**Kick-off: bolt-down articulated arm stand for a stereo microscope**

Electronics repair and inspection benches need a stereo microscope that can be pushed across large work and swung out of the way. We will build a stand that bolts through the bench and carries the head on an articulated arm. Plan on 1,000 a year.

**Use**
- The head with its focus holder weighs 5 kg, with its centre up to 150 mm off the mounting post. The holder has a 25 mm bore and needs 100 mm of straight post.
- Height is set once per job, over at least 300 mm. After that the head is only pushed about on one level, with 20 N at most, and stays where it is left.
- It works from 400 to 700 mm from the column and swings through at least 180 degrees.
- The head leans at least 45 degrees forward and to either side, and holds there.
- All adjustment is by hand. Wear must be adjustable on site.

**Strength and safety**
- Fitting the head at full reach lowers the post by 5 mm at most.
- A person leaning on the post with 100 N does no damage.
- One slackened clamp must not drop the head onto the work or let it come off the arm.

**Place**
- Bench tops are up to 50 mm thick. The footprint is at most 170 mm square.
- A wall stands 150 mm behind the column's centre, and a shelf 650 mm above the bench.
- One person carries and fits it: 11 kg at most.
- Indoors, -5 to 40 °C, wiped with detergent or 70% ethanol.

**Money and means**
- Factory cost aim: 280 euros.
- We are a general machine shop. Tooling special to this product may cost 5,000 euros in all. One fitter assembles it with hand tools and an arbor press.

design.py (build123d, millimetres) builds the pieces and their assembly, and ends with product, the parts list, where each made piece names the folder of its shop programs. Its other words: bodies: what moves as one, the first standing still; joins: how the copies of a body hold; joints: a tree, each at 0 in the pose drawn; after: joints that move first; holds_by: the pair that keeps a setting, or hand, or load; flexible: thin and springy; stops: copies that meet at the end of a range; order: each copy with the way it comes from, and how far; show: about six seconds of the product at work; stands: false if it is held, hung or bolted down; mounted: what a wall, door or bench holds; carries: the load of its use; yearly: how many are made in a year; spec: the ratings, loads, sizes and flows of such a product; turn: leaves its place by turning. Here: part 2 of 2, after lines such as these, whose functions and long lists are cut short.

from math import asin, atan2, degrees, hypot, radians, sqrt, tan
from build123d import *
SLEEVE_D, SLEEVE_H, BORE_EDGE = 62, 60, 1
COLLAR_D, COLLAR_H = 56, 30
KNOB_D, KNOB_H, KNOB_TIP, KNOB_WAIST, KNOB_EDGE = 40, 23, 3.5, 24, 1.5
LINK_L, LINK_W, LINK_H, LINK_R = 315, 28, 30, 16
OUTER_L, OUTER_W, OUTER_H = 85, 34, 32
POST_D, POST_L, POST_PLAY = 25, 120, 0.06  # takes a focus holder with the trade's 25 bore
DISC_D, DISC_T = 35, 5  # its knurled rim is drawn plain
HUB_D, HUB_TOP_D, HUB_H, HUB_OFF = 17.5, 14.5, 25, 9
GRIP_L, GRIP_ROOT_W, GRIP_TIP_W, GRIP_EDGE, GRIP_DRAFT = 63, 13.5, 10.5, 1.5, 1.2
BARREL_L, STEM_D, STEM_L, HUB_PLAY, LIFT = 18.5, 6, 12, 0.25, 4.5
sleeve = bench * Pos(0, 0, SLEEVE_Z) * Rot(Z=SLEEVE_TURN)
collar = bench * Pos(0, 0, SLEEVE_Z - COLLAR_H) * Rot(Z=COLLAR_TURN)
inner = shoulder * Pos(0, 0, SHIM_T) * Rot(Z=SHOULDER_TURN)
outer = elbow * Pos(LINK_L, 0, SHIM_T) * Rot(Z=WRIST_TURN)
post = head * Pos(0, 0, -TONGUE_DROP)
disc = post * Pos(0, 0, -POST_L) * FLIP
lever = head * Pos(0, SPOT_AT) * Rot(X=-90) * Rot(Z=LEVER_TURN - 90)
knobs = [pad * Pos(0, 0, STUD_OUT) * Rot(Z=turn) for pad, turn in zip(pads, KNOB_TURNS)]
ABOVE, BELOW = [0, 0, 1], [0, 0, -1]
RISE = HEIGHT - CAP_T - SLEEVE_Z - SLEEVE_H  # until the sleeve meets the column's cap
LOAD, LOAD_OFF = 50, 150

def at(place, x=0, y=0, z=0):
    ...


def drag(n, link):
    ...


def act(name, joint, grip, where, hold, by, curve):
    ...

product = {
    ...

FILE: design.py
    "spec": {
        "grams": 9000,
        "mates": [], "wetted": [], "meets": ["ethanol"], "range_c": [-5, 40],  # the post and the bolt square follow no lab standard
        "loads": [*[{"on": "Drop post-1", "newtons": LOAD, "way": BELOW, "at": at(post, x, y, -POST_L / 2)} for x, y in ((LOAD_OFF, 0), (0, LOAD_OFF))],
                  {"joint": "lever", "newtons": 100},
                  *[{"joint": name, "newton_metres": 2.5} for name in ("collar knob", "sleeve knob", "roll knob")]],
        # Curves are for the empty stand; the disc's seating torque, the lever's spring and the holder's weight are assumed
        "acts": [
            act("unscrew the stop disc", "stop disc", "Stop disc-1", at(disc, DISC_D / 2, 0, DISC_T / 2), "Drop post-1", [["Stop disc-1", "Drop post-1"]], [[0, 500], [10, 15], [3300, 10]]),
            {"act": "slide the focus holder up the post", "mate": "focus holder with a 25 bore", "hold": "Drop post-1", "by": ["the holder's weight"], "curve": [[0, 10], [100, 10]], "source": "worked"},
            act("loosen a clamp knob", "sleeve knob", "Knob-2", at(knobs[1], KNOB_D / 2, 0, KNOB_H - 5), "Sleeve-1", [["Pad-2", "Column-1"], ["Knob stud-2", "Sleeve-1"]], [[0, 1700], [8, 600], [20, 20], [180, 20]]),
            act("raise the arm", "height.slide", "Sleeve-1", at(sleeve, 0, SLEEVE_D / 2, SLEEVE_H * 0.75), "Base plate-1", [["Sleeve-1", "Column-1"]], [[0, 80], [3, 70], [RISE, 70]]),
            act("move the safety collar", "collar.slide", "Collar-1", at(collar, 0, COLLAR_D / 2, COLLAR_H / 2), "Base plate-1", [["Collar-1", "Column-1"]], [[0, -3], [-100, -3]]),
            act("swing the arm at the shoulder", "shoulder", "Long link-1", at(inner, LINK_L - 40, 0, LINK_H / 2), "Sleeve-1", drag(1, "Long link-1"), [[0, 6.5], [3, 5.5], [90, 5.5]]),
            act("bend the elbow", "elbow", "Outer link-1", at(outer, OUTER_L / 2, 0, OUTER_H / 2), "Long link-1", drag(2, "Long link-1"), [[0, 3.7], [3, 3.1], [90, 3.1]]),
            act("turn the head at the wrist", "wrist", "Drop post-1", at(post, z=-POST_L / 2), "Long link-2", drag(3, "Long link-2"), [[0, 9], [-3, 7.5], [-90, 7.5]]),
            act("release the tilt lever", "lever", "Lever handle-1", at(lever, 35, -GRIP_TIP_W / 2, HUB_OFF + HUB_H), "Outer link-1", [["Lever stud-1", "Fork-1"], ["Lever stud-1", "Jaw-1"]], [[0, 3800], [5, 1400], [10, 20], [180, 20]]),
            act("tilt the post", "tilt", "Drop post-1", at(post, z=20 - POST_L), "Outer link-1", [["Lining-1", "Fork-1"], ["Lining-2", "Jaw-1"]], [[0, 0.2], [45, 2.7], [90, 3.7]]),
            act("roll the head", "roll", "Drop post-1", at(post, z=20 - POST_L), "Outer link-1", [["Fork-1", "Outer link-1"]], [[0, 1.2], [45, 3.7]]),
            act("pull the handle to park it", "handle.slide", "Lever handle-1", at(lever, 15, 0, HUB_OFF + 18), "Outer link-1", ["the bought lever's own spring"], [[0, 5], [LIFT, 10]]),
        ],
    },
}
